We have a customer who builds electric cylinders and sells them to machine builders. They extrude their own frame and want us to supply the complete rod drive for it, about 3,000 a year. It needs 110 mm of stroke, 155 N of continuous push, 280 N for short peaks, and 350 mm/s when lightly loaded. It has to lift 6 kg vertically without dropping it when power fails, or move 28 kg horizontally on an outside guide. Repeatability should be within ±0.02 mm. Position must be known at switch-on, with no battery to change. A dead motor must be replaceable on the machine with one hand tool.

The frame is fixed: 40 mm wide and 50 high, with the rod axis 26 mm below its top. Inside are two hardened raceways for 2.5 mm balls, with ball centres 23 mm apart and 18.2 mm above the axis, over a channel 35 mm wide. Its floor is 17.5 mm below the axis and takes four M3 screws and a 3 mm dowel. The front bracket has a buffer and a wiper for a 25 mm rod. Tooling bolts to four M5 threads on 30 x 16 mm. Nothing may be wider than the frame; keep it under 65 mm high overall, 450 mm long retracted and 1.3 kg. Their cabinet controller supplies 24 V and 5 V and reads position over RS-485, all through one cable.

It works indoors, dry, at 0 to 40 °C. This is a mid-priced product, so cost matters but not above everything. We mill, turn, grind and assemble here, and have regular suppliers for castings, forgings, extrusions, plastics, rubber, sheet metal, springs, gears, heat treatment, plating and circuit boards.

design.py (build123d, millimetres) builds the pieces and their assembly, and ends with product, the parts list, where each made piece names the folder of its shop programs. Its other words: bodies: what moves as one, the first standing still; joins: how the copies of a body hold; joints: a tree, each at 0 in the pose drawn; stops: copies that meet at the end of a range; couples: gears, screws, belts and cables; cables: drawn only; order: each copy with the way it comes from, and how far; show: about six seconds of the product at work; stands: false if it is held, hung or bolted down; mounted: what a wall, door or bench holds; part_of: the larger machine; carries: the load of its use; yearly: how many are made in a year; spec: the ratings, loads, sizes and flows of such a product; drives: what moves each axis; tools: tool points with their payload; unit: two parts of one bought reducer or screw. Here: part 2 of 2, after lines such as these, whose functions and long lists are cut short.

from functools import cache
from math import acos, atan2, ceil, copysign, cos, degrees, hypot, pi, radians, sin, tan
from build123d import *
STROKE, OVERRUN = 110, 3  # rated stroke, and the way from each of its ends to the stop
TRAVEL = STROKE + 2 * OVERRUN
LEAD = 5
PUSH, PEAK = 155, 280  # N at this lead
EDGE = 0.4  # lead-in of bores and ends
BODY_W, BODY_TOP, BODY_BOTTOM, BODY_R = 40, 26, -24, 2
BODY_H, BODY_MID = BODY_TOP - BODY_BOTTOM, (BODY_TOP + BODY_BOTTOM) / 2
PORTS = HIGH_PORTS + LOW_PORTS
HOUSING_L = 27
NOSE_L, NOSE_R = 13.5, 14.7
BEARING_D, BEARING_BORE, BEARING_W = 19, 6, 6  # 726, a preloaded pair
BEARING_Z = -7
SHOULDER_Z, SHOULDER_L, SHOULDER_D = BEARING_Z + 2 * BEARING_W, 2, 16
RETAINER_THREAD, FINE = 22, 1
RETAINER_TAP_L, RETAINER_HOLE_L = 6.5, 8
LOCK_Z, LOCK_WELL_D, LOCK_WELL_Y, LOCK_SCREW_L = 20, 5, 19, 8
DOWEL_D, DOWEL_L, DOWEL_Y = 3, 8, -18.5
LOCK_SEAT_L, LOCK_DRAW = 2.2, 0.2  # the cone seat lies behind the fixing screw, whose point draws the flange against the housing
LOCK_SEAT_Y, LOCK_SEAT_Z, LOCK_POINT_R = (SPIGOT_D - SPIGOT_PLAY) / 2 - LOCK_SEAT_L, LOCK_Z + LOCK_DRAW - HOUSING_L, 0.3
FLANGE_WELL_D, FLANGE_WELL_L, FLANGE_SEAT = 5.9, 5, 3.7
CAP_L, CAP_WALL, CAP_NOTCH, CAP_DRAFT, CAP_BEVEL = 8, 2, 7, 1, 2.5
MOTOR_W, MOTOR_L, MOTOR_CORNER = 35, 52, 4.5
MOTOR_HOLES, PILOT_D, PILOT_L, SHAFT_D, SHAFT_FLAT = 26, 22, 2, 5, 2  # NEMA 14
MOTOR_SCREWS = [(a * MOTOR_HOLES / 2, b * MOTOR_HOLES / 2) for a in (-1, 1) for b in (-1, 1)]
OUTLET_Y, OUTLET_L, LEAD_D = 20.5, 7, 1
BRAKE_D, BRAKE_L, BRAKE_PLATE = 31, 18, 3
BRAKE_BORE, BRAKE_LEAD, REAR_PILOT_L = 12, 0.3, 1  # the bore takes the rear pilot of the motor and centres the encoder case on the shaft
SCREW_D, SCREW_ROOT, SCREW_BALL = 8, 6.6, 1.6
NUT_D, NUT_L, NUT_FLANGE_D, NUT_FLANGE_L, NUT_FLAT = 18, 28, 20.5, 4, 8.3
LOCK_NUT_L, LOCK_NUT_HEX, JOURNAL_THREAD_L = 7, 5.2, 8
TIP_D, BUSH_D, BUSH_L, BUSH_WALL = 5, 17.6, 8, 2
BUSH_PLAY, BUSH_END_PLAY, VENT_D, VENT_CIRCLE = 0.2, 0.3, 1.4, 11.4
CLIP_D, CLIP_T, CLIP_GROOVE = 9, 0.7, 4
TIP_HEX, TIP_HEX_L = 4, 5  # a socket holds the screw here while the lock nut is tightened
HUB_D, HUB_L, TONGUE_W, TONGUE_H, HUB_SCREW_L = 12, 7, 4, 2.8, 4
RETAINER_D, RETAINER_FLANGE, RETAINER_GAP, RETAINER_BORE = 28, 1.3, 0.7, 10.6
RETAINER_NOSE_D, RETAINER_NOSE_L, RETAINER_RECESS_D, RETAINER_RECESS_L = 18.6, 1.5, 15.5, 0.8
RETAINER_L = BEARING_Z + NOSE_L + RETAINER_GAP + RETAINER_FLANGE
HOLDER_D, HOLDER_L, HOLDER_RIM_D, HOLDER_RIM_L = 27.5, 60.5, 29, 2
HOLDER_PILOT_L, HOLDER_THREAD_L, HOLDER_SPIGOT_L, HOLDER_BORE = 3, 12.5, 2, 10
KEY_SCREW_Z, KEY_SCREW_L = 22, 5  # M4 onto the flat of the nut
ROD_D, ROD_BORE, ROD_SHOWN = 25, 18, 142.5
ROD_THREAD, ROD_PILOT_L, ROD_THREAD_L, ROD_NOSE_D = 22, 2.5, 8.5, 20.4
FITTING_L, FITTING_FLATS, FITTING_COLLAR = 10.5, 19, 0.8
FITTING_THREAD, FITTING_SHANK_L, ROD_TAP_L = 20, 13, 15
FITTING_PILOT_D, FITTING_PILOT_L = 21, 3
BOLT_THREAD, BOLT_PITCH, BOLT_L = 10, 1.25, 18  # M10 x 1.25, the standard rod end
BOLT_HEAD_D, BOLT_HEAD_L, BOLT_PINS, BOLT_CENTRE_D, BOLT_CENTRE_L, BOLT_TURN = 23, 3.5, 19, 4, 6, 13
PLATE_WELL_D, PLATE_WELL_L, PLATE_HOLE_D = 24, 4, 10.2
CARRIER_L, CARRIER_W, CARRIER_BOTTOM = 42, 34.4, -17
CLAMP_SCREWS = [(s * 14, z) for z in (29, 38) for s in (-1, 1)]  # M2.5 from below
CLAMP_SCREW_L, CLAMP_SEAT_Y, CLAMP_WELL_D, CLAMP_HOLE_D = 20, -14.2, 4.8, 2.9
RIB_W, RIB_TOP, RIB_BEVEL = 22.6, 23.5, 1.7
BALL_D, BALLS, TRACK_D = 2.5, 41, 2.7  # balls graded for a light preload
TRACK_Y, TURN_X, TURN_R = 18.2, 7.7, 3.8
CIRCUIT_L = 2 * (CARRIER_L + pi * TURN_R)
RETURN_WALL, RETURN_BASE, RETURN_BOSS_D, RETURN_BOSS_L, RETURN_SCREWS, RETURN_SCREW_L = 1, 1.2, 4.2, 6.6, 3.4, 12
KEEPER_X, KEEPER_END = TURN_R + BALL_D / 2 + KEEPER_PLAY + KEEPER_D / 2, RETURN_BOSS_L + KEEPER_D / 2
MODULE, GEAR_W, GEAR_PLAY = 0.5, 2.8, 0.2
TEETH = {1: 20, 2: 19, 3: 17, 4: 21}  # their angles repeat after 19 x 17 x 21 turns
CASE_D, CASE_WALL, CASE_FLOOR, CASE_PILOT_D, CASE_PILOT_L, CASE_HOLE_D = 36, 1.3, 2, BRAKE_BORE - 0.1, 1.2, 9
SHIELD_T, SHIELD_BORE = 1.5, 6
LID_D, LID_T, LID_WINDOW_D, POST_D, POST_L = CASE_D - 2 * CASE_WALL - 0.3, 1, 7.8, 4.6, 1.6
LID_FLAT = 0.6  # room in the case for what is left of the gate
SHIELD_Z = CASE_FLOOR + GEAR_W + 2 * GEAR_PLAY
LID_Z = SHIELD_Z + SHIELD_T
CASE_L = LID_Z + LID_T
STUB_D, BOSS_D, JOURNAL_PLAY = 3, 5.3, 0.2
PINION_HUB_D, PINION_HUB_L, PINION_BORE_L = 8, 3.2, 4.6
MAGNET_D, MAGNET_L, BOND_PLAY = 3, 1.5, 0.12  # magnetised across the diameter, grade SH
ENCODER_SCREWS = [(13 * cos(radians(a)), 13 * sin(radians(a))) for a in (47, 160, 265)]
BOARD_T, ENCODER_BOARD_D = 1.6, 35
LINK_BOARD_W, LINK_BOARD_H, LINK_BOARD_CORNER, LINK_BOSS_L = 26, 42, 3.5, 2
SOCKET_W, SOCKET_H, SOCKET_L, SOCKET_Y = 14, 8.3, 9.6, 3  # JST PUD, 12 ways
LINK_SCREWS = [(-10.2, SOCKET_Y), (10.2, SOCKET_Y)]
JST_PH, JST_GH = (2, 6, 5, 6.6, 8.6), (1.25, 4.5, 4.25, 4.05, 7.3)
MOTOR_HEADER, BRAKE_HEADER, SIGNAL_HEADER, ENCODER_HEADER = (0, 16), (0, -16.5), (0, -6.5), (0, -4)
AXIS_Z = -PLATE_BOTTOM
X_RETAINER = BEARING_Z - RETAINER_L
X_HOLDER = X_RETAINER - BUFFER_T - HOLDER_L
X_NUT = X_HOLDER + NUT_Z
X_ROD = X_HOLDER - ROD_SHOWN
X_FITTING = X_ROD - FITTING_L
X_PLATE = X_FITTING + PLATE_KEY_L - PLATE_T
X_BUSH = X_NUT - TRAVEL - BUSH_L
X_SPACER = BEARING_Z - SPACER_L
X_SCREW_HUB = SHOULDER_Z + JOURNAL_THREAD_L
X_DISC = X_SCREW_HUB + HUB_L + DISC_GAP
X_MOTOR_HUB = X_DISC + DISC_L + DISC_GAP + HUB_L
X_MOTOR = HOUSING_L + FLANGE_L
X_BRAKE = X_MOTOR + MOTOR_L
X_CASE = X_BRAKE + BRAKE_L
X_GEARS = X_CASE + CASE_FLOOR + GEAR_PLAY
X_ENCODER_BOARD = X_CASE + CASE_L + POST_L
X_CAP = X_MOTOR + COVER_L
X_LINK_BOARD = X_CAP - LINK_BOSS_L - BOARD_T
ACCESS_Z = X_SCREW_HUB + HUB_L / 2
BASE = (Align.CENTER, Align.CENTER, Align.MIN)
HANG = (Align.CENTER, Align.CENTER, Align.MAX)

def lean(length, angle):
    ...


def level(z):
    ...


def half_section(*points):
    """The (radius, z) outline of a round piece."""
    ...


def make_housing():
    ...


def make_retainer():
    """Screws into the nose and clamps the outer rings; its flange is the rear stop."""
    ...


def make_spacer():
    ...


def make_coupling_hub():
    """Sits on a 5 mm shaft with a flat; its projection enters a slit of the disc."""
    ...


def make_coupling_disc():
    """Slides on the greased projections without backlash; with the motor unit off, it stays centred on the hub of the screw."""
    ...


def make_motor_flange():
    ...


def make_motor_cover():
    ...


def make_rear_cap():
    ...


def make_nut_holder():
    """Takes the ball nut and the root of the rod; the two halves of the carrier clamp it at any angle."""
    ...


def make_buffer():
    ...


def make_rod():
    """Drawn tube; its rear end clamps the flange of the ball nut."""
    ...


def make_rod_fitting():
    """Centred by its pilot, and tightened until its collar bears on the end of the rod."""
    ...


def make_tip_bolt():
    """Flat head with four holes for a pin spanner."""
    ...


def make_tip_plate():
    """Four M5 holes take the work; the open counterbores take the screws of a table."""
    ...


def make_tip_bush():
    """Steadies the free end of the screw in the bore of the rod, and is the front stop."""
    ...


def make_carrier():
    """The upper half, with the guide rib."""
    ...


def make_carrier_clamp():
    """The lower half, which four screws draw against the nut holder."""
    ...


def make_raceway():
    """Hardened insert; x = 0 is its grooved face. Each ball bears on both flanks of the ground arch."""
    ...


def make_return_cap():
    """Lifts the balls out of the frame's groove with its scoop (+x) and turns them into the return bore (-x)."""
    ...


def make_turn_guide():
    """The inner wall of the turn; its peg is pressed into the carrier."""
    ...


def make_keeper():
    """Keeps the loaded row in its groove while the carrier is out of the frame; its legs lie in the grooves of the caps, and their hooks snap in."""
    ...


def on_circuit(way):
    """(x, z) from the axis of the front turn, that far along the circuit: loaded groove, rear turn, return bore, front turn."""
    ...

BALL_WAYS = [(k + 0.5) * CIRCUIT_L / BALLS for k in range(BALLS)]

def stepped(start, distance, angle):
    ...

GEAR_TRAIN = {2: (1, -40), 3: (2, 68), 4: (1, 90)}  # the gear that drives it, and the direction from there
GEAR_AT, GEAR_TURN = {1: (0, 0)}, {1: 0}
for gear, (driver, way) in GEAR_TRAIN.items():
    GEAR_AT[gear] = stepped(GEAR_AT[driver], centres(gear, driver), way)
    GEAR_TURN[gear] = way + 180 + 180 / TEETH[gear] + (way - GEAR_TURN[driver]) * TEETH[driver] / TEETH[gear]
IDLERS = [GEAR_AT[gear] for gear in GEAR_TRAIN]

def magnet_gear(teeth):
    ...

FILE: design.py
def idler(teeth):
    with BuildPart() as gear:
        add(magnet_gear(teeth))
        Cylinder(STUB_D / 2, CASE_FLOOR, align=HANG)
        with Locations((0, 0, -CASE_FLOOR)):
            Cylinder(0.6, CASE_FLOOR + 1, align=BASE, mode=Mode.SUBTRACT)
    return gear.part


def shaft_section(z, grow=0.0):
    """A 5 mm shaft with its flat downward."""
    with BuildSketch(level(z)) as section:
        Circle(SHAFT_D / 2 + grow)
        with Locations((0, -SHAFT_FLAT - grow)):
            Rectangle(2 * SHAFT_D, SHAFT_D, align=(Align.CENTER, Align.MAX), mode=Mode.SUBTRACT)
    return section.sketch


def make_first_gear():
    with BuildPart() as gear:
        add(magnet_gear(TEETH[1]))
        with BuildSketch():
            Circle(PINION_HUB_D / 2)
        extrude(amount=-PINION_HUB_L, taper=1)
        extrude(shaft_section(-PINION_HUB_L, BOND_PLAY / 2), amount=PINION_BORE_L + 2 * GEAR_PLAY, mode=Mode.SUBTRACT)
    return gear.part


def make_second_gear():
    return idler(TEETH[2])


def make_third_gear():
    return idler(TEETH[3])


def make_fourth_gear():
    return idler(TEETH[4])


def make_encoder_case():
    r = CASE_D / 2
    with BuildPart() as case:
        revolve(half_section((CASE_HOLE_D / 2, -CASE_PILOT_L), (CASE_PILOT_D / 2, -CASE_PILOT_L), (CASE_PILOT_D / 2, 0), (r, 0), (r - lean(CASE_L, 1), CASE_L),
                             (r - CASE_WALL, CASE_L), (r - CASE_WALL - lean(CASE_L, 1), CASE_FLOOR), (CASE_HOLE_D / 2 + 0.06, CASE_FLOOR)), Axis.Z)
        with BuildSketch(level(CASE_FLOOR)):
            with Locations(*ENCODER_SCREWS):
                Circle(POST_D / 2 - 0.1)
        extrude(amount=SHIELD_Z - CASE_FLOOR, taper=1)
        with Locations(*ENCODER_SCREWS):
            Hole(1.1)
        with Locations(*IDLERS):
            Hole((STUB_D + JOURNAL_PLAY) / 2)
    return case.part


def make_encoder_shield():
    """Soft steel all round each magnet takes up its stray field, so that a sensor sees only its own; the idlers run in its holes."""
    with BuildPart() as shield:
        Cylinder(LID_D / 2, SHIELD_T, align=BASE)
        with Locations(*ENCODER_SCREWS):
            Hole(1.1)
        with Locations(*IDLERS):
            Hole((BOSS_D + JOURNAL_PLAY) / 2)
        Hole(SHIELD_BORE / 2)
    return shield.part


def make_encoder_lid():
    """Holds the shield down and insulates it from the board; a window for each sensor."""
    with BuildPart() as lid:
        Cylinder(LID_D / 2, LID_T, align=BASE)
        with Locations((0, LID_FLAT - LID_D / 2)):
            Box(LID_D, LID_D, LID_T, align=(Align.CENTER, Align.MAX, Align.MIN), mode=Mode.SUBTRACT)
        with BuildSketch(level(LID_T)):
            with Locations(*ENCODER_SCREWS):
                Circle(POST_D / 2)
        extrude(amount=POST_L, taper=1)
        with Locations(*ENCODER_SCREWS):
            Hole(1.1)
        with Locations(*GEAR_AT.values()):
            Hole(LID_WINDOW_D / 2)
    return lid.part


def make_encoder_board():
    with BuildPart() as board:
        Cylinder(ENCODER_BOARD_D / 2, BOARD_T, align=BASE)
        with Locations(*ENCODER_SCREWS):
            Hole(1.1)
    return board.part


def make_link_board():
    with BuildPart() as board:
        with BuildSketch() as outline:
            with Locations((0, BODY_MID)):
                Rectangle(LINK_BOARD_W, LINK_BOARD_H)
            chamfer(outline.vertices(), LINK_BOARD_CORNER)
        extrude(amount=BOARD_T)
        with Locations(*LINK_SCREWS):
            Hole(1.2)
    return board.part


# ================================================================ bought units
def motor_section(z, inset=0.0):
    with BuildSketch(level(z)) as section:
        Rectangle(MOTOR_W - 2 * inset, MOTOR_W - 2 * inset)
        chamfer(section.vertices(), MOTOR_CORNER)
    return section.sketch


def make_motor_stator():
    with BuildPart() as stator:
        extrude(motor_section(0), amount=8)
        extrude(motor_section(8, 0.2), amount=MOTOR_L - 18)
        extrude(motor_section(MOTOR_L - 10), amount=10)
        Cylinder(PILOT_D / 2 - 0.015, PILOT_L, align=HANG)
        with Locations((0, 0, MOTOR_L)):
            Cylinder(BRAKE_BORE / 2 - 0.015, REAR_PILOT_L, align=BASE)
        with Locations((0, MOTOR_W / 2, MOTOR_L - 1)):
            Box(10, 2 * (OUTLET_Y - MOTOR_W / 2) + 3, OUTLET_L, align=HANG)
        with Locations((0, 0, 7)):
            Cylinder(10.2, MOTOR_L - 15, align=BASE, mode=Mode.SUBTRACT)
        Hole(SHAFT_D / 2 + 0.03)
        with Locations(*MOTOR_SCREWS):
            Cylinder(1.5, 5.5, align=BASE, mode=Mode.SUBTRACT)
        with Locations(*[(x, y, MOTOR_L) for x, y in MOTOR_SCREWS]):
            Cylinder(1.25, 6.5, align=HANG, mode=Mode.SUBTRACT)
    return stator.part


def make_motor_rotor():
    """The flat of the front end lies a quarter turn from that of the rear end."""
    front, rear = X_MOTOR_HUB - HUB_L - X_MOTOR, X_GEARS - PINION_HUB_L + PINION_BORE_L - X_MOTOR
    with BuildPart() as rotor:
        with Locations((0, 0, front)):
            Cylinder(SHAFT_D / 2 - 0.005, rear - front, align=BASE)
        with Locations((SHAFT_FLAT + 1, 0, front)):
            Box(2, SHAFT_D, HUB_L + 1, align=BASE, mode=Mode.SUBTRACT)
        with Locations((0, -SHAFT_FLAT - 1, MOTOR_L + 1)):
            Box(SHAFT_D, 2, rear, align=BASE, mode=Mode.SUBTRACT)
        with Locations((0, 0, 7.05)):
            Cylinder(10, MOTOR_L - 15.1, align=BASE)
    return rotor.part


def make_brake_stator():
    with BuildPart() as brake:
        extrude(motor_section(0), amount=BRAKE_PLATE)
        Cylinder(BRAKE_D / 2, BRAKE_L, align=BASE)
        with Locations((0, -BRAKE_D / 2, BRAKE_L - 1)):
            Box(6, 2 * (OUTLET_Y - BRAKE_D / 2) + 2, OUTLET_L, align=HANG)
        with Locations((0, 0, BRAKE_PLATE)):
            Cylinder(11.5, 2.2, align=BASE, mode=Mode.SUBTRACT)
        b, mouth = BRAKE_BORE / 2, BRAKE_BORE / 2 + BRAKE_LEAD
        revolve(half_section((0, 0), (mouth, 0), (b, BRAKE_LEAD), (b, BRAKE_L - BRAKE_LEAD), (mouth, BRAKE_L), (0, BRAKE_L)), Axis.Z, mode=Mode.SUBTRACT)
        with Locations(*MOTOR_SCREWS):
            Hole(1.35)
        with Locations(*[(x, y, BRAKE_L) for x, y in ENCODER_SCREWS]):
            Cylinder(1, 6, align=HANG, mode=Mode.SUBTRACT)
    return brake.part


def make_brake_rotor():
    with BuildPart() as rotor:
        with Locations((0, 0, 1.5)):
            Cylinder(5.5, 8, align=BASE)
        with Locations((0, 0, BRAKE_PLATE + 0.05)):
            Cylinder(11, 2.1, align=BASE)
        extrude(shaft_section(0, 0.01), amount=BRAKE_L, mode=Mode.SUBTRACT)
    return rotor.part


TIP_END = X_BUSH - CLIP_T - 2


def make_ball_screw():
    """Rolled screw, bought with its ends machined; z = 0 is the face of the housing."""
    r, j, t, g = SCREW_D / 2, BEARING_BORE / 2, TIP_D / 2, CLIP_GROOVE / 2
    start, groove = X_BUSH + BUSH_L + BUSH_END_PLAY, X_BUSH - CLIP_T - 0.05
    with BuildPart() as screw:
        revolve(half_section((0, TIP_END), (t - 0.15, TIP_END), (t, TIP_END + EDGE), (t, groove), (g, groove), (g, X_BUSH), (t, X_BUSH), (t, start), (r, start),
                             (r, X_SPACER), (j, X_SPACER), (j, X_SCREW_HUB - EDGE), (j - EDGE, X_SCREW_HUB), (0, X_SCREW_HUB)), Axis.Z)
        extrude(shaft_section(X_SCREW_HUB, -0.005), amount=HUB_L)
        with BuildSketch(level(TIP_END)):
            RegularPolygon(TIP_HEX / 2, 6, major_radius=False)
        extrude(amount=-TIP_HEX_L)
        ball_r = (SCREW_ROOT + SCREW_BALL) / 2
        with BuildLine(mode=Mode.PRIVATE) as turn:
            Helix(LEAD, LEAD, ball_r)
        with BuildSketch(Plane.XZ, mode=Mode.PRIVATE) as track:
            with Locations((ball_r, 0)):
                Circle(SCREW_BALL / 2)
        one_turn = sweep(track.sketch, turn.line, is_frenet=True, mode=Mode.PRIVATE)
        with Locations(*[Location((0, 0, start + 1.5 + k * LEAD), (0, 0, 45)) for k in range(int((X_SPACER - start - 4) / LEAD))]):
            add(one_turn, mode=Mode.SUBTRACT)
    return screw.part


def make_ball_nut():
    with BuildPart() as nut:
        Cylinder(NUT_D / 2, NUT_L, align=BASE)
        chamfer(nut.edges().sort_by(Axis.Z)[-1], EDGE)
        Cylinder(NUT_FLANGE_D / 2, NUT_FLANGE_L, align=BASE)
        with Locations((0, -NUT_FLAT, NUT_FLANGE_L + 1)):
            Box(NUT_D, 2, NUT_L, align=(Align.CENTER, Align.MAX, Align.MIN), mode=Mode.SUBTRACT)
        Hole(SCREW_D / 2 + 0.05)
    return nut.part


def make_header(ways, series):
    pitch, ends, high, length, _ = series
    width = pitch * (ways - 1) + ends
    with BuildPart() as header:
        Box(width, high, length, align=BASE)
        with Locations((0, 0, 1.6)):
            Box(width - 1.6 * pitch, high - 1.4, length, align=BASE, mode=Mode.SUBTRACT)
            with Locations((0, high / 2)):
                Box(1.6, 2, length, align=BASE, mode=Mode.SUBTRACT)
    return header.part


def make_plug(ways, series):
    """Crimp housing with a key rib and a grip, from the floor of its header."""
    pitch, ends, high, _, mated = series
    width = pitch * (ways - 1) + ends - 1.6 * pitch
    with BuildPart() as plug:
        with Locations((0, 0, 1.6)):
            Box(width + 0.02, high - 1.38, mated - 1.6, align=BASE)
            with Locations((0, high / 2 - 0.5)):
                Box(1.4, 1, mated - 1.6, align=BASE)
        with Locations((0, 0, mated)):
            Box(width + 1, high - 0.5, 1, align=HANG)
    return plug.part


def make_socket():
    with BuildPart() as socket:
        Box(SOCKET_W, SOCKET_H, SOCKET_L, align=BASE)
        with Locations((0, 0, 2.5)):
            Box(SOCKET_W - 1.4, SOCKET_H - 2.8, SOCKET_L, align=BASE, mode=Mode.SUBTRACT)
            with Locations((0, SOCKET_H / 2 - 1.4)):
                Box(4, 1.4, SOCKET_L, align=BASE, mode=Mode.SUBTRACT)
            with GridLocations(2, 2, 6, 2):
                Box(0.5, 0.5, 5, align=BASE)
    return socket.part


# ================================================================ standard parts
def shank(d, length):
    return half_section((0, 0), (d / 2, 0), (d / 2, 0.12 * d - length), (0.38 * d, -length), (0, -length))


def make_cap_screw(d, length):
    head, key = {2.5: (4.5, 2), 3: (5.5, 2.5)}[d]
    with BuildPart() as screw:
        Cylinder(head / 2, d, align=BASE)
        chamfer(screw.edges().sort_by(Axis.Z)[-1], 0.1 * d)
        revolve(shank(d, length), Axis.Z)
        with BuildSketch(level(d)):
            RegularPolygon(key / 2, 6, major_radius=False)
        extrude(amount=-0.55 * d, mode=Mode.SUBTRACT)
    return screw.part


def make_pan_screw(d, length):
    head, high = {2: (4, 1.6), 2.2: (4.2, 1.8), 3: (5.6, 2.4)}[d]
    with BuildPart() as screw:
        Cylinder(head / 2, high, align=BASE)
        fillet(screw.edges().sort_by(Axis.Z)[-1], 0.55 * high)
        revolve(shank(d, length), Axis.Z)
        with BuildSketch(level(high)):
            Rectangle(0.55 * head, 0.13 * head)
            Rectangle(0.13 * head, 0.55 * head)
        extrude(amount=-0.6 * high, mode=Mode.SUBTRACT)
    return screw.part


def make_set_screw(d, length):
    with BuildPart() as screw:
        revolve(shank(d, length), Axis.Z)
        with BuildSketch():
            RegularPolygon(d / 4, 6, major_radius=False)
        extrude(amount=-0.39 * length, mode=Mode.SUBTRACT)
    return screw.part


def make_fixing_screw():
    """M4 set screw with a cone point of 90 degrees."""
    with BuildPart() as screw:
        add(make_set_screw(4, LOCK_SCREW_L))
        with Locations((0, 0, -LOCK_SCREW_L)):
            Cone(LOCK_POINT_R, LOCK_POINT_R + LOCK_SCREW_L, LOCK_SCREW_L, align=BASE, mode=Mode.INTERSECT)
    return screw.part


def make_lock_nut():
    """With a nylon insert."""
    with BuildPart() as nut:
        with BuildSketch():
            RegularPolygon(5, 6, major_radius=False)
        extrude(amount=LOCK_NUT_L)
        revolve(half_section((3, 0), (5, 0), (6, 0.8), (6, LOCK_NUT_HEX - 0.8), (5, LOCK_NUT_HEX), (4.7, LOCK_NUT_HEX), (4.7, LOCK_NUT_L - 0.7), (4, LOCK_NUT_L), (3, LOCK_NUT_L)),
                Axis.Z, mode=Mode.INTERSECT)
    return nut.part


def make_ring(outside, bore, length, edge=0.0):
    with BuildPart() as ring:
        Cylinder(outside / 2, length, align=BASE)
        if edge:
            chamfer(ring.edges().filter_by(GeomType.CIRCLE), edge)
        if bore:
            Hole(bore / 2)
    return ring.part


def make_clip():
    with BuildPart() as clip:
        with BuildSketch():
            Circle(CLIP_D / 2)
            Circle(CLIP_GROOVE / 2, mode=Mode.SUBTRACT)
            Rectangle(CLIP_D, 0.84 * CLIP_GROOVE, align=(Align.MIN, Align.CENTER), mode=Mode.SUBTRACT)
        extrude(amount=CLIP_T)
    return clip.part


def make_ball():
    with BuildPart() as ball:
        Sphere(BALL_D / 2)
    return ball.part


# ================================================================ places
def at(x, across=0.0, up=0.0, turn=0.0):
    """On or beside the axis at station x, the piece's z toward the motor."""
    return Plane(origin=(x, across, AXIS_Z + up), x_dir=(0, 1, 0), z_dir=(1, 0, 0)).location * Rot(0, 0, turn)


def facing(x, across=0.0, up=0.0, turn=0.0):
    """The same, the piece's z toward the tip."""
    return at(x, across, up, turn) * Rot(0, 180, 0)


def radial(x, radius, turn=0.0):
    """The piece's z points away from the axis, downward at turn = 0."""
    return at(x, turn=turn) * Pos(0, -radius) * Rot(90, 0, 0)


def point(x, across=0.0, up=0.0):
    return [round(x, 2), round(across, 2), round(AXIS_Z + up, 2)]


SIDES = (1, -1)
X_CARRIER_END = X_HOLDER + CARRIER_L
TURNS = [*[facing(X_HOLDER, s * TURN_X, TRACK_Y, 180 * (s > 0)) for s in SIDES], *[at(X_CARRIER_END, s * TURN_X, TRACK_Y, 180 * (s < 0)) for s in SIDES]]
X_HEADER = X_ENCODER_BOARD + BOARD_T
SIGNAL_PLACES = [at(X_HEADER, *ENCODER_HEADER), facing(X_LINK_BOARD, *SIGNAL_HEADER)]

if __name__ == "__main__":
    hub, hub_screw, carrier_screw = make_coupling_hub(), make_set_screw(3, HUB_SCREW_L), make_cap_screw(2.5, CLAMP_SCREW_L)
    inner_ring, outer_ring = make_ring(10.2, BEARING_BORE, BEARING_W), make_ring(BEARING_D, 10.7, BEARING_W, 0.3)
    race, return_cap, turn_guide, keeper, ball = make_raceway(), make_return_cap(), make_turn_guide(), make_keeper(), make_ball()
    return_screw, cap_screw, encoder_screw, board_screw = make_pan_screw(2, RETURN_SCREW_L), make_pan_screw(3, 8), make_pan_screw(2, 16), make_pan_screw(2.2, 6.5)
    motor_screw, brake_screw, magnet = make_cap_screw(3, 8), make_cap_screw(2.5, 8), make_ring(MAGNET_D, 0, MAGNET_L, 0.15)
    cover_screw, signal_header, signal_plug = make_cap_screw(3, 12), make_header(4, JST_GH), make_plug(4, JST_GH)
    assembly = Compound(children=[
        at(0) * make_housing(),  # Bearing housing-1
        *[at(BEARING_Z + k * BEARING_W) * outer_ring for k in (0, 1)],  # Bearing outer ring
        *[at(BEARING_Z + k * BEARING_W) * inner_ring for k in (0, 1)],  # Bearing inner ring
        at(X_RETAINER) * make_retainer(),  # Bearing retainer-1
        at(X_SPACER) * make_spacer(),  # Spacer-1
        at(SHOULDER_Z) * make_lock_nut(),  # Lock nut-1
        at(0) * make_ball_screw(),  # Ball screw-1
        at(X_NUT) * make_ball_nut(),  # Ball nut-1
        at(X_BUSH) * make_tip_bush(),  # Tip bush-1
        at(X_BUSH - CLIP_T) * make_clip(),  # E-clip-1
        at(X_SCREW_HUB) * hub,  # Coupling hub-1
        facing(X_MOTOR_HUB, turn=90) * hub,  # Coupling hub-2
        radial(ACCESS_Z, SHAFT_FLAT + HUB_SCREW_L) * hub_screw,  # Hub set screw-1
        radial(X_MOTOR_HUB - HUB_L / 2, SHAFT_FLAT + HUB_SCREW_L, 90) * hub_screw,  # Hub set screw-2
        at(X_DISC) * make_coupling_disc(),  # Coupling disc-1
        at(X_HOLDER) * make_nut_holder(),  # Nut holder-1
        at(X_HOLDER + HOLDER_L) * make_buffer(),  # Buffer-1
        at(X_ROD) * make_rod(),  # Rod-1
        at(X_FITTING) * make_rod_fitting(),  # Rod fitting-1
        at(X_PLATE) * make_tip_plate(),  # Tip plate-1
        at(X_PLATE + PLATE_WELL_L - BOLT_HEAD_L, turn=-BOLT_TURN) * make_tip_bolt(),  # Tip bolt-1
        at(X_HOLDER) * make_carrier(),  # Carrier-1
        at(X_HOLDER) * make_carrier_clamp(),  # Carrier clamp-1
        radial(X_HOLDER + KEY_SCREW_Z, NUT_FLAT + KEY_SCREW_L) * make_set_screw(4, KEY_SCREW_L),  # Nut set screw-1
        *[radial(X_HOLDER + z, -CLAMP_SEAT_Y) * Pos(x, 0) * carrier_screw for x, z in CLAMP_SCREWS],  # Carrier screw
        *[at(X_HOLDER, s * RIB_W / 2, TRACK_Y, 180 * (s < 0)) * race for s in SIDES],  # Raceway
        *[place * return_cap for place in TURNS],  # Return cap
        *[place * turn_guide for place in TURNS],  # Turn guide
        *[place * Pos(0, k * RETURN_SCREWS, RETURN_BOSS_L) * return_screw for place in TURNS for k in SIDES],  # Return cap screw
        *[at(X_HOLDER, s * (TURN_X + KEEPER_X), TRACK_Y, 180 * (s < 0)) * keeper for s in SIDES],  # Keeper wire
        *[at(X_HOLDER + z, s * (TURN_X + x), TRACK_Y) * ball for s in SIDES for x, z in map(on_circuit, BALL_WAYS)],  # Guide ball
        at(HOUSING_L) * make_motor_flange(),  # Motor flange-1
        at(HOUSING_L - DOWEL_L / 2, 0, DOWEL_Y) * make_ring(DOWEL_D, 0, DOWEL_L, 0.3),  # Dowel-1
        radial(LOCK_Z, LOCK_SEAT_Y + LOCK_DRAW + LOCK_POINT_R + LOCK_SCREW_L, 180) * make_fixing_screw(),  # Motor fixing screw-1
        at(X_MOTOR) * make_motor_stator(),  # Motor stator-1
        at(X_MOTOR) * make_motor_rotor(),  # Motor rotor-1
        *[facing(X_MOTOR - FLANGE_SEAT, *xy) * motor_screw for xy in MOTOR_SCREWS],  # Motor screw
        at(X_BRAKE) * make_brake_stator(),  # Brake stator-1
        at(X_BRAKE) * make_brake_rotor(),  # Brake rotor-1
        *[at(X_BRAKE + BRAKE_PLATE, *xy) * brake_screw for xy in MOTOR_SCREWS],  # Brake screw
        at(X_CASE) * make_encoder_case(),  # Encoder case-1
        at(X_GEARS) * make_first_gear(),  # First gear-1
        at(X_GEARS, *GEAR_AT[2], GEAR_TURN[2]) * make_second_gear(),  # Second gear-1
        at(X_GEARS, *GEAR_AT[3], GEAR_TURN[3]) * make_third_gear(),  # Third gear-1
        at(X_GEARS, *GEAR_AT[4], GEAR_TURN[4]) * make_fourth_gear(),  # Fourth gear-1
        *[at(X_CASE + LID_Z - MAGNET_L, *xy) * magnet for xy in GEAR_AT.values()],  # Magnet
        at(X_CASE + SHIELD_Z) * make_encoder_shield(),  # Encoder shield-1
        at(X_CASE + LID_Z) * make_encoder_lid(),  # Encoder lid-1
        at(X_ENCODER_BOARD) * make_encoder_board(),  # Encoder board-1
        *[at(X_HEADER, *xy) * encoder_screw for xy in ENCODER_SCREWS],  # Encoder screw
        at(X_MOTOR) * make_motor_cover(),  # Motor cover-1
        at(X_CAP) * make_rear_cap(),  # Rear cap-1
        *[facing(HOUSING_L + FLANGE_WELL_L, *xy) * cover_screw for xy in PORTS],  # Cover screw
        *[at(X_CAP + CAP_WALL, *xy) * cap_screw for xy in PORTS],  # Rear cap screw
        at(X_LINK_BOARD) * make_link_board(),  # Link board-1
        *[facing(X_LINK_BOARD, *xy) * board_screw for xy in LINK_SCREWS],  # Board screw
        at(X_LINK_BOARD + BOARD_T, 0, SOCKET_Y) * make_socket(),  # Cable socket-1
        facing(X_LINK_BOARD, *MOTOR_HEADER) * make_header(4, JST_PH),  # Motor header-1
        facing(X_LINK_BOARD, *MOTOR_HEADER) * make_plug(4, JST_PH),  # Motor plug-1
        facing(X_LINK_BOARD, *BRAKE_HEADER) * make_header(2, JST_PH),  # Brake header-1
        facing(X_LINK_BOARD, *BRAKE_HEADER) * make_plug(2, JST_PH),  # Brake plug-1
        *[place * signal_header for place in SIGNAL_PLACES],  # Signal header
        *[place * signal_plug for place in SIGNAL_PLACES],  # Signal plug
    ])


# ================================================================ product
def copies(name, count):
    return [f"{name}-{k + 1}" for k in range(count)]


def made(folder, material, finish, **more):
    return {"folder": folder, "material": material, "finish": finish, **more}


def thread(male, d, pitch, start, end):
    return {"male": male, "d": d, "pitch": pitch, "from": list(start), "to": list(end)}


def axial(male, d, pitch, z0, z1):
    return thread(male, d, pitch, (0, 0, z0), (0, 0, z1))


def put(names, way, travel):
    return {"put": [names] if isinstance(names, str) else names, "from": way, "travel": travel}


def load_balls(side):
    """With both caps on, balls are laid into the open groove, and each pushes those before it on round the circuit; the keeper wire comes last."""
    names, out, mouth = copies("Guide ball", 2 * BALLS)[BALLS * (side < 0):], [0, side, 0], CARRIER_L - BALL_D
    chords = ceil(pi * TURN_R)
    corners = [CARRIER_L + lap * CIRCUIT_L / 2 + pi * TURN_R * k / chords for lap in (0, 1) for k in range(chords + 1)]
    steps = []
    for name, way in list(zip(names, BALL_WAYS))[::-1]:
        if way < mouth:
            steps.append(put(name, out, 10))
            continue
        places = [on_circuit(s) for s in (way, *[s for s in corners[::-1] if s < way - 0.1], mouth)]
        moves = [[round(z1 - z0, 3), round(side * (x1 - x0), 3), 0] for (x0, z0), (x1, z1) in zip(places, places[1:])]
        steps.append({"put": [name], "path": [*moves, [0, 10 * side, 0]]})
    return [*steps, put(f"Keeper wire-{SIDES.index(side) + 1}", out, 12)]


def leads(colours, series, start, height, middle, radius, outlet=None):
    """Wires side by side to a plug at that height on the link board, with one slack turn round an axis at height middle; start is (x, height)."""
    pitch, end = series[0], (X_LINK_BOARD - series[-1], height)
    wires, side, bend = [], copysign(1, start[1] - middle), min(8, (end[0] - start[0]) / 2)
    rise = (end[0] - start[0] - 2 * bend) / 4
    for k, colour in enumerate(colours):
        shift = k - (len(colours) - 1) / 2
        first, last = ([["frame", point(x, shift * pitch, z), REAR] for x, z in places] for places in ([outlet, start] if outlet else [start], [end]))
        turn = []
        for n in range(5):
            along, across = stepped((0, 0), side, 60 * (n + 1))
            place = point(start[0] + bend + n * rise - side * shift * (LEAD_D + 0.3), radius * across, middle + radius * along)
            turn.append(["frame", place, [round(v, 2) for v in (rise / radius, along, -across)]])
        wires.append({"d": LEAD_D, "finish": f"{colour} plastic", "through": first + turn + last})
    return wires


FRONT, REAR, ABOVE, BELOW = [-1, 0, 0], [1, 0, 0], [0, 0, 1], [0, 0, -1]
GEAR_NAMES = {1: "First gear", 2: "Second gear", 3: "Third gear", 4: "Fourth gear"}
MOTOR = "hybrid stepper motor, 2 phases, 35 mm (NEMA 14), double shaft, rear pilot, 24 V 1.5 A, 0.40 N m"
BRAKE = "spring-applied brake 24 V 4 W, 0.15 N m"
BEARING = "angular contact ball bearing 726, 6 x 19 x 6, sealed, matched back to back"
BALL_SCREW = "rolled ball screw 8 x 5 C10, 60 HRC, with machined ends and nut"
SILVER, ANODISED, BLACK = "#c9cdd1 paint", "aluminium", "black plastic"

product = {
    "name": "Rod drive of a 40 mm electric cylinder (RCP6 size 4)",
    "yearly": 3000,
    "part_of": "electric cylinder, whose extruded frame carries the outer raceways",
    "stands": False,
    "mounted": ["Bearing housing-1"],
    "pieces": {
        "Bearing housing": made("bearing_housing", "aluminium A380", SILVER, threads=[axial(False, RETAINER_THREAD, FINE, -NOSE_L, RETAINER_TAP_L - NOSE_L)]),
        "Bearing retainer": made("bearing_retainer", "free-cutting steel 11SMnPb30", "brass", threads=[axial(True, RETAINER_THREAD, FINE, RETAINER_FLANGE + 1.1, RETAINER_L - RETAINER_NOSE_L)]),
        "Spacer": made("spacer", "stainless steel 303", "stainless steel"),
        "Tip bush": made("tip_bush", "acetal (POM)", "white plastic"),
        "Coupling hub": made("coupling_hub", "aluminium 7075-T6", "aluminium"),
        "Coupling disc": made("coupling_disc", "acetal (POM)", BLACK),
        "Nut holder": made("nut_holder", "aluminium 6061-T6", "#2b2c2a paint", threads=[axial(False, ROD_THREAD, FINE, HOLDER_PILOT_L, HOLDER_THREAD_L)]),
        "Buffer": made("buffer", "rubber NBR", "black rubber"),
        "Rod": made("rod", "aluminium 6061-T6", "stainless steel", threads=[
            axial(False, FITTING_THREAD, FINE, FITTING_PILOT_L + EDGE, ROD_TAP_L), axial(True, ROD_THREAD, FINE, ROD_SHOWN + ROD_PILOT_L + 2, ROD_SHOWN + ROD_PILOT_L + ROD_THREAD_L)]),
        "Rod fitting": made("rod_fitting", "stainless steel 303", "stainless steel", threads=[
            axial(False, BOLT_THREAD, BOLT_PITCH, 0, FITTING_L + FITTING_SHANK_L), axial(True, FITTING_THREAD, FINE, FITTING_L + FITTING_PILOT_L + 2, FITTING_L + FITTING_SHANK_L)]),

        "Tip plate": made("tip_plate", "aluminium 6061-T6", ANODISED),
        "Tip bolt": made("tip_bolt", "free-cutting steel 11SMnPb30", "steel", threads=[axial(True, BOLT_THREAD, BOLT_PITCH, BOLT_HEAD_L + 2.5, BOLT_HEAD_L + BOLT_L)]),
        "Carrier": made("carrier", "aluminium 6063-T6", ANODISED),
        "Carrier clamp": made("carrier_clamp", "aluminium 6063-T6", ANODISED),
        "Raceway": made("raceway", "bearing steel 100Cr6", "steel"),
        "Return cap": made("return_cap", "acetal (POM)", BLACK),
        "Turn guide": made("turn_guide", "acetal (POM)", BLACK),
        "Keeper wire": made("keeper_wire", "stainless spring steel 301", "stainless steel"),
        "Motor flange": made("motor_flange", "aluminium A380", SILVER),
        "Motor cover": made("motor_cover", "aluminium 6063-T6", ANODISED),
        "Rear cap": made("rear_cap", "PC-ABS V0", "#b4b6b6 plastic"),
        "Encoder case": made("encoder_case", "PBT-GF30", "light grey plastic"),
        "Encoder shield": made("encoder_shield", "steel DC01", "zinc steel"),
        "Encoder lid": made("encoder_lid", "PBT-GF30", "light grey plastic"),
        "First gear": made("first_gear", "PA6", "white plastic"),
        "Second gear": made("second_gear", "PA6", "white plastic"),
        "Third gear": made("third_gear", "PA6", "white plastic"),
        "Fourth gear": made("fourth_gear", "PA6", "white plastic"),
        "Encoder board": made("encoder_board", "FR4", "green plastic"),
        "Link board": made("link_board", "FR4", "green plastic"),
        "Motor stator": {"bought": MOTOR, "finish": "blackened steel", "material": "steel", "grams": 227, "threads": [
            *[thread(False, 3, 0.5, (x, y, 0), (x, y, 5.5)) for x, y in MOTOR_SCREWS], *[thread(False, 2.5, 0.45, (x, y, MOTOR_L), (x, y, MOTOR_L - 6.5)) for x, y in MOTOR_SCREWS]]},
        "Motor rotor": {"bought": MOTOR, "finish": "steel", "material": "steel", "grams": 72},
        "Brake stator": {"bought": BRAKE, "finish": "zinc steel", "material": "steel", "grams": 80, "threads": [
            thread(False, 2, 0.4, (x, y, BRAKE_L), (x, y, BRAKE_L - 6)) for x, y in ENCODER_SCREWS]},
        "Brake rotor": {"bought": BRAKE, "finish": "steel", "material": "steel", "grams": 8},
        "Ball screw": {"bought": BALL_SCREW, "finish": "steel", "material": "steel", "grams": 68, "threads": [axial(True, BEARING_BORE, 0.75, SHOULDER_Z - 1, X_SCREW_HUB)]},
        "Ball nut": {"bought": BALL_SCREW, "finish": "steel", "material": "steel", "grams": 42},
        "Bearing outer ring": {"bought": BEARING, "finish": "steel", "material": "steel", "grams": 6},
        "Bearing inner ring": {"bought": BEARING, "finish": "steel", "material": "steel", "grams": 2},
        "Lock nut": {"bought": "ISO10511 M6x0.75"},
        "E-clip": {"bought": f"DIN6799 {CLIP_GROOVE}"},
        "Guide ball": {"bought": f"BALL {BALL_D}"},
        "Magnet": {"bought": f"NdFeB disc magnet {MAGNET_D} x {MAGNET_L}, N35SH, diametrically magnetised", "finish": "chrome", "material": "NdFeB", "grams": 0.08},
        "Dowel": {"bought": f"ISO2338 {DOWEL_D}x{DOWEL_L}"},
        "Hub set screw": {"bought": f"ISO4026 M3x{HUB_SCREW_L}"},
        "Nut set screw": {"bought": f"ISO4026 M4x{KEY_SCREW_L}"},
        "Carrier screw": {"bought": f"ISO4762 M2.5x{CLAMP_SCREW_L}"},
        "Motor fixing screw": {"bought": f"set screw ISO 4027 M4x{LOCK_SCREW_L}, cone point", "finish": "blackened steel", "material": "steel", "grams": 0.5,
                               "threads": [axial(True, 4, 0.7, 0, 2 - LOCK_POINT_R - LOCK_SCREW_L)]},
        "Return cap screw": {"bought": f"ISO7045 M2x{RETURN_SCREW_L}"},
        "Motor screw": {"bought": "ISO4762 M3x8"},
        "Brake screw": {"bought": "ISO4762 M2.5x8"},
        "Encoder screw": {"bought": "ISO7045 M2x16"},
        "Cover screw": {"bought": "ISO4762 M3x12"},
        "Rear cap screw": {"bought": "ISO7045 M3x8"},
        "Board screw": {"bought": "TAPPING 2.2x6.5"},
        "Cable socket": {"bought": "keyed socket JST B12B-PUDSS, 12 ways, 3 A", "finish": "white plastic", "material": "PA6", "grams": 0.8},
        "Motor header": {"bought": "header JST B4B-PH-SM4-TB, 4 ways, 2 A", "finish": "white plastic", "material": "PA6", "grams": 0.3},
        "Signal header": {"bought": "header JST BM04B-GHS-TBT, 4 ways, 1 A", "finish": "white plastic", "material": "PA6", "grams": 0.2},
        "Brake header": {"bought": "header JST B2B-PH-SM4-TB, 2 ways, 2 A", "finish": "white plastic", "material": "PA6", "grams": 0.2},
        "Motor plug": {"bought": "keyed plug JST PHR-4, 2 A", "finish": "white plastic", "material": "PA6", "grams": 0.3},
        "Signal plug": {"bought": "keyed plug JST GHR-04V-S, 1 A", "finish": "white plastic", "material": "PA6", "grams": 0.2},
        "Brake plug": {"bought": "keyed plug JST PHR-2, 2 A", "finish": "white plastic", "material": "PA6", "grams": 0.2},
    },
    "bodies": {
        "frame": ["Bearing housing-1"],
        "rod": ["Rod-1", "Rod fitting-1", "Tip plate-1", "Tip bolt-1", "Nut holder-1", "Ball nut-1", "Buffer-1", "Nut set screw-1", "Carrier-1", "Carrier clamp-1", *copies("Carrier screw", 4),
                *copies("Raceway", 2), *copies("Return cap", 4), *copies("Turn guide", 4), *copies("Return cap screw", 8), *copies("Keeper wire", 2), *copies("Guide ball", 2 * BALLS)],
        # The tip bush is free on its journal and need not turn with the screw
        "screw": ["Ball screw-1", "Spacer-1", *copies("Bearing inner ring", 2), "Lock nut-1", "Tip bush-1", "E-clip-1", *copies("Coupling hub", 2), *copies("Hub set screw", 2),
                  "Coupling disc-1", "Motor rotor-1", "Brake rotor-1", "First gear-1", "Magnet-1"],
        **{f"gear {n}": [f"{GEAR_NAMES[n]}-1", f"Magnet-{n}"] for n in GEAR_TRAIN},
    },
    "joins": [
        ["Dowel-1", "Motor flange-1", "press"],
        ["Buffer-1", "Nut holder-1", "glue"],
        # Fitting (30 N m) and rod (20 N m) are tightened home by the fitting's flats; the plate is then turned square to the guide, and the carrier clamped.
        ["Carrier-1", "Nut holder-1", "clamp"],
        ["Carrier clamp-1", "Nut holder-1", "clamp"],
        *[[name, "Carrier-1", "press"] for name in copies("Turn guide", 4)],
        *[[f"Keeper wire-{n}", f"Return cap-{n + end}", "snap"] for n in (1, 2) for end in (0, 2)],
        # Thread locker; that on the motor fixing screw (1.67 N m) is a removable grade
        ["Motor fixing screw-1", "Bearing housing-1", "glue"],
        ["Rod fitting-1", "Rod-1", "glue"],
        ["Rod-1", "Nut holder-1", "glue"],
        ["Bearing retainer-1", "Bearing housing-1", "glue"],
        ["Nut set screw-1", "Nut holder-1", "glue"],
        *[[name, "Carrier-1", "glue"] for name in copies("Carrier screw", 4) + copies("Return cap screw", 8)],
        *[[f"Hub set screw-{n}", f"Coupling hub-{n}", "glue"] for n in (1, 2)],
        # The first gear is set in the middle of its end play before the bond cures.
        ["First gear-1", "Motor rotor-1", "glue"],
        # The raceways are bonded with epoxy in a gauge that stands in the bore, and sets the height of their grooves and the width over them.
        *[[name, "Carrier-1", "glue"] for name in copies("Raceway", 2)],
        *[[f"Magnet-{n}", f"{name}-1", "glue"] for n, name in GEAR_NAMES.items()],
        ["Signal header-1", "Encoder board-1", "solder"],
        *[[name, "Link board-1", "solder"] for name in ("Cable socket-1", "Motor header-1", "Brake header-1", "Signal header-2")],
        # The plugs hold by their locks and come off by hand
        *[[f"{kind} plug-{n}", f"{kind} header-{n}", "press"] for kind, n in (("Motor", 1), ("Brake", 1), ("Signal", 1), ("Signal", 2))],
    ],
    "joints": [
        {"name": "stroke", "type": "slide", "on": "frame", "moves": "rod", "at": point(X_NUT), "axis": FRONT, "range": [0, TRAVEL]},
        {"name": "screw", "type": "hinge", "on": "frame", "moves": "screw", "at": point(BEARING_Z + BEARING_W), "axis": REAR},
        *[{"name": f"gear {n}", "type": "hinge", "on": "frame", "moves": f"gear {n}", "at": point(X_GEARS, *GEAR_AT[n]), "axis": REAR} for n in GEAR_TRAIN],
    ],
    # In the whole cylinder a buffer in the front bracket ends the stroke just ahead of the tip bush
    "stops": [{"joint": "stroke", "at": 0, "between": ["Buffer-1", "Bearing retainer-1"]}, {"joint": "stroke", "at": TRAVEL, "between": ["Ball nut-1", "Tip bush-1"]}],
    "couples": [
        {"follows": "screw", "drive": "stroke", "ratio": 360 / LEAD, "between": ["Ball screw-1", "Ball nut-1"], "unit": True},
        *[{"follows": f"gear {n}", "drive": "screw" if by == 1 else f"gear {by}", "ratio": -TEETH[by] / TEETH[n], "between": [f"{GEAR_NAMES[n]}-1", f"{GEAR_NAMES[by]}-1"]}
          for n, (by, _) in GEAR_TRAIN.items()],
    ],
    # 0.14 N m at the push limit and 0.25 N m at the peak, through a lead of 5 mm at 90 %; 4200 rpm with a light load, which needs the new winding
    "drives": [{"joint": "stroke", "by": ["Motor stator-1", "Motor rotor-1"], "rated": PUSH, "peak": PEAK, "speed": 350, "brake": True}],
    # The plate lifts 6 kg; the 28 kg that it moves horizontally ride on an outside guide.
    "tools": [{"on": "Tip plate-1", "at": point(X_PLATE), "payload_kg": 6}],
    "carries": [{"on": ["Tip plate-1"], "newtons": PUSH, "way": REAR}],
    # The controller, with its drivers and stop circuit, stands in a cabinet; one cable plugs into the cable socket.
    # Phases A and B, 24 V chopped to 1.5 A each: stepper driver, socket pins 3, 5, 7 and 9, link board, motor plug, four leads.
    # Brake, 24 V 0.17 A: brake output, socket pins 1 and 11, link board (with its diode), brake plug, two leads.
    # Encoder, 5 V 0.12 A and an RS-485 pair: encoder input, socket pins 4, 6, 8 and 10, link board, signal plugs, four leads.
    # The emergency stop cuts phases and brake in the cabinet, and the brake's springs close it.
    # The slack turns let the rear cap come off far enough to reach its plugs.
    "cables": [
        *leads(("blue", "orange", "green", "brown"), JST_PH, (X_HEADER + 1, OUTLET_Y), MOTOR_HEADER[1], 0, 16.5, (X_BRAKE - 1, OUTLET_Y)),
        *leads(("red", "black"), JST_PH, (X_HEADER + 1, -OUTLET_Y), BRAKE_HEADER[1], 0, 16.5, (X_CASE - 1, -OUTLET_Y)),
        *leads(("yellow", "white", "black", "red"), JST_GH, (X_HEADER + JST_GH[-1], ENCODER_HEADER[1]), SIGNAL_HEADER[1], 4, 9.5),
    ],
    "order": [
        put("Bearing housing-1", ABOVE, 60),
        *[put([f"Bearing outer ring-{n}", f"Bearing inner ring-{n}"], FRONT, 35) for n in (2, 1)],
        put("Bearing retainer-1", FRONT, 25),
        {"group": "screw", "steps": [
            put(["Ball screw-1", "Ball nut-1"], ABOVE, 30),
            put("Nut holder-1", REAR, 110),
            put("Nut set screw-1", BELOW, 15),
            put("Buffer-1", REAR, 45),
            put("Spacer-1", REAR, 40),
        ]},
        put("@screw", FRONT, 50),
        # The hexagon on the tip of the screw is still free, and holds it against the lock nut's torque
        put("Lock nut-1", REAR, 30),
        put("Tip bush-1", FRONT, 25),
        put("E-clip-1", [0, -1, 0], 15),
        {"group": "rod", "steps": [put("Rod-1", ABOVE, 30), put("Rod fitting-1", FRONT, 20)]},
        put("@rod", FRONT, 140),
        put("Tip plate-1", FRONT, 15),
        put("Tip bolt-1", FRONT, 30),
        {"group": "carrier", "steps": [
            put("Carrier-1", ABOVE, 50),
            put(copies("Raceway", 2), FRONT, 50),
            put(["Turn guide-1", "Turn guide-2"], FRONT, 10),
            put(["Return cap-1", "Return cap-2"], FRONT, 15),
            put(copies("Return cap screw", 4), FRONT, 20),
            put(["Turn guide-3", "Turn guide-4"], REAR, 10),
            put(["Return cap-3", "Return cap-4"], REAR, 15),
            put(copies("Return cap screw", 8)[4:], REAR, 20),
            *[step for side in SIDES for step in load_balls(side)],
        ]},
        put("@carrier", ABOVE, 30),
        put("Carrier clamp-1", BELOW, 30),
        put(copies("Carrier screw", 4), BELOW, 30),
        put("Coupling hub-1", REAR, 30),
        put("Hub set screw-1", BELOW, 30),
        put("Coupling disc-1", REAR, 20),
        {"group": "encoder board", "steps": [put("Encoder board-1", ABOVE, 40), put("Signal header-1", REAR, 10)]},
        {"group": "link board", "steps": [put("Link board-1", ABOVE, 50), put(["Motor header-1", "Brake header-1", "Signal header-2"], FRONT, 10), put("Cable socket-1", REAR, 10)]},
        {"group": "rear cap", "steps": [
            put("Rear cap-1", ABOVE, 60),
            put("@link board", FRONT, 20),
            put(copies("Board screw", 2), FRONT, 15),
            # These plugs hang on the motor unit's leads and go in just before the cap is closed
            put(["Motor plug-1", "Brake plug-1", "Signal plug-2"], FRONT, 15),
        ]},
        {"group": "motor unit", "steps": [
            put(["Motor stator-1", "Motor rotor-1"], ABOVE, 50),
            put("Coupling hub-2", FRONT, 15),
            put("Hub set screw-2", [0, 1, 0], 15),
            put("Motor flange-1", FRONT, 30),
            put(copies("Motor screw", 4), FRONT, 30),
            put("Dowel-1", FRONT, 25),
            put(["Brake stator-1", "Brake rotor-1"], REAR, 30),
            put(copies("Brake screw", 4), REAR, 30),
            put("Encoder case-1", REAR, 15),
            *[put(f"{name}-1", REAR, 15) for name in GEAR_NAMES.values()],
            put(copies("Magnet", 4), REAR, 10),
            put("Encoder shield-1", REAR, 10),
            put("Encoder lid-1", REAR, 10),
            put("@encoder board", REAR, 10),
            put(copies("Encoder screw", 3), REAR, 30),
            put("Signal plug-1", REAR, 15),
            put("Motor cover-1", REAR, 95),
            put(copies("Cover screw", 4), FRONT, 30),
            put("@rear cap", REAR, 25),
            put(copies("Rear cap screw", 4), REAR, 20),
        ]},
        put("@motor unit", REAR, 25),
        put("Motor fixing screw-1", ABOVE, 20),
    ],
    "show": [
        {"move": {"stroke": OVERRUN + STROKE}, "seconds": 1.5},
        {"move": {"stroke": 40}, "seconds": 1.2},
        {"move": {"stroke": 80}, "seconds": 1},
        {"move": {"stroke": OVERRUN + STROKE}, "seconds": 0.8},
        {"move": {"stroke": 0}, "seconds": 1.5},
    ],
    "spec": {"grams": 1175, "volts": 24, "size": [X_CAP + CAP_L - X_PLATE, BODY_W, AXIS_Z + BODY_TOP],
             "loads": [{"on": "Tip plate-1", "newtons": PEAK, "way": way, "at": point(X_PLATE)} for way in (FRONT, REAR)]},
}
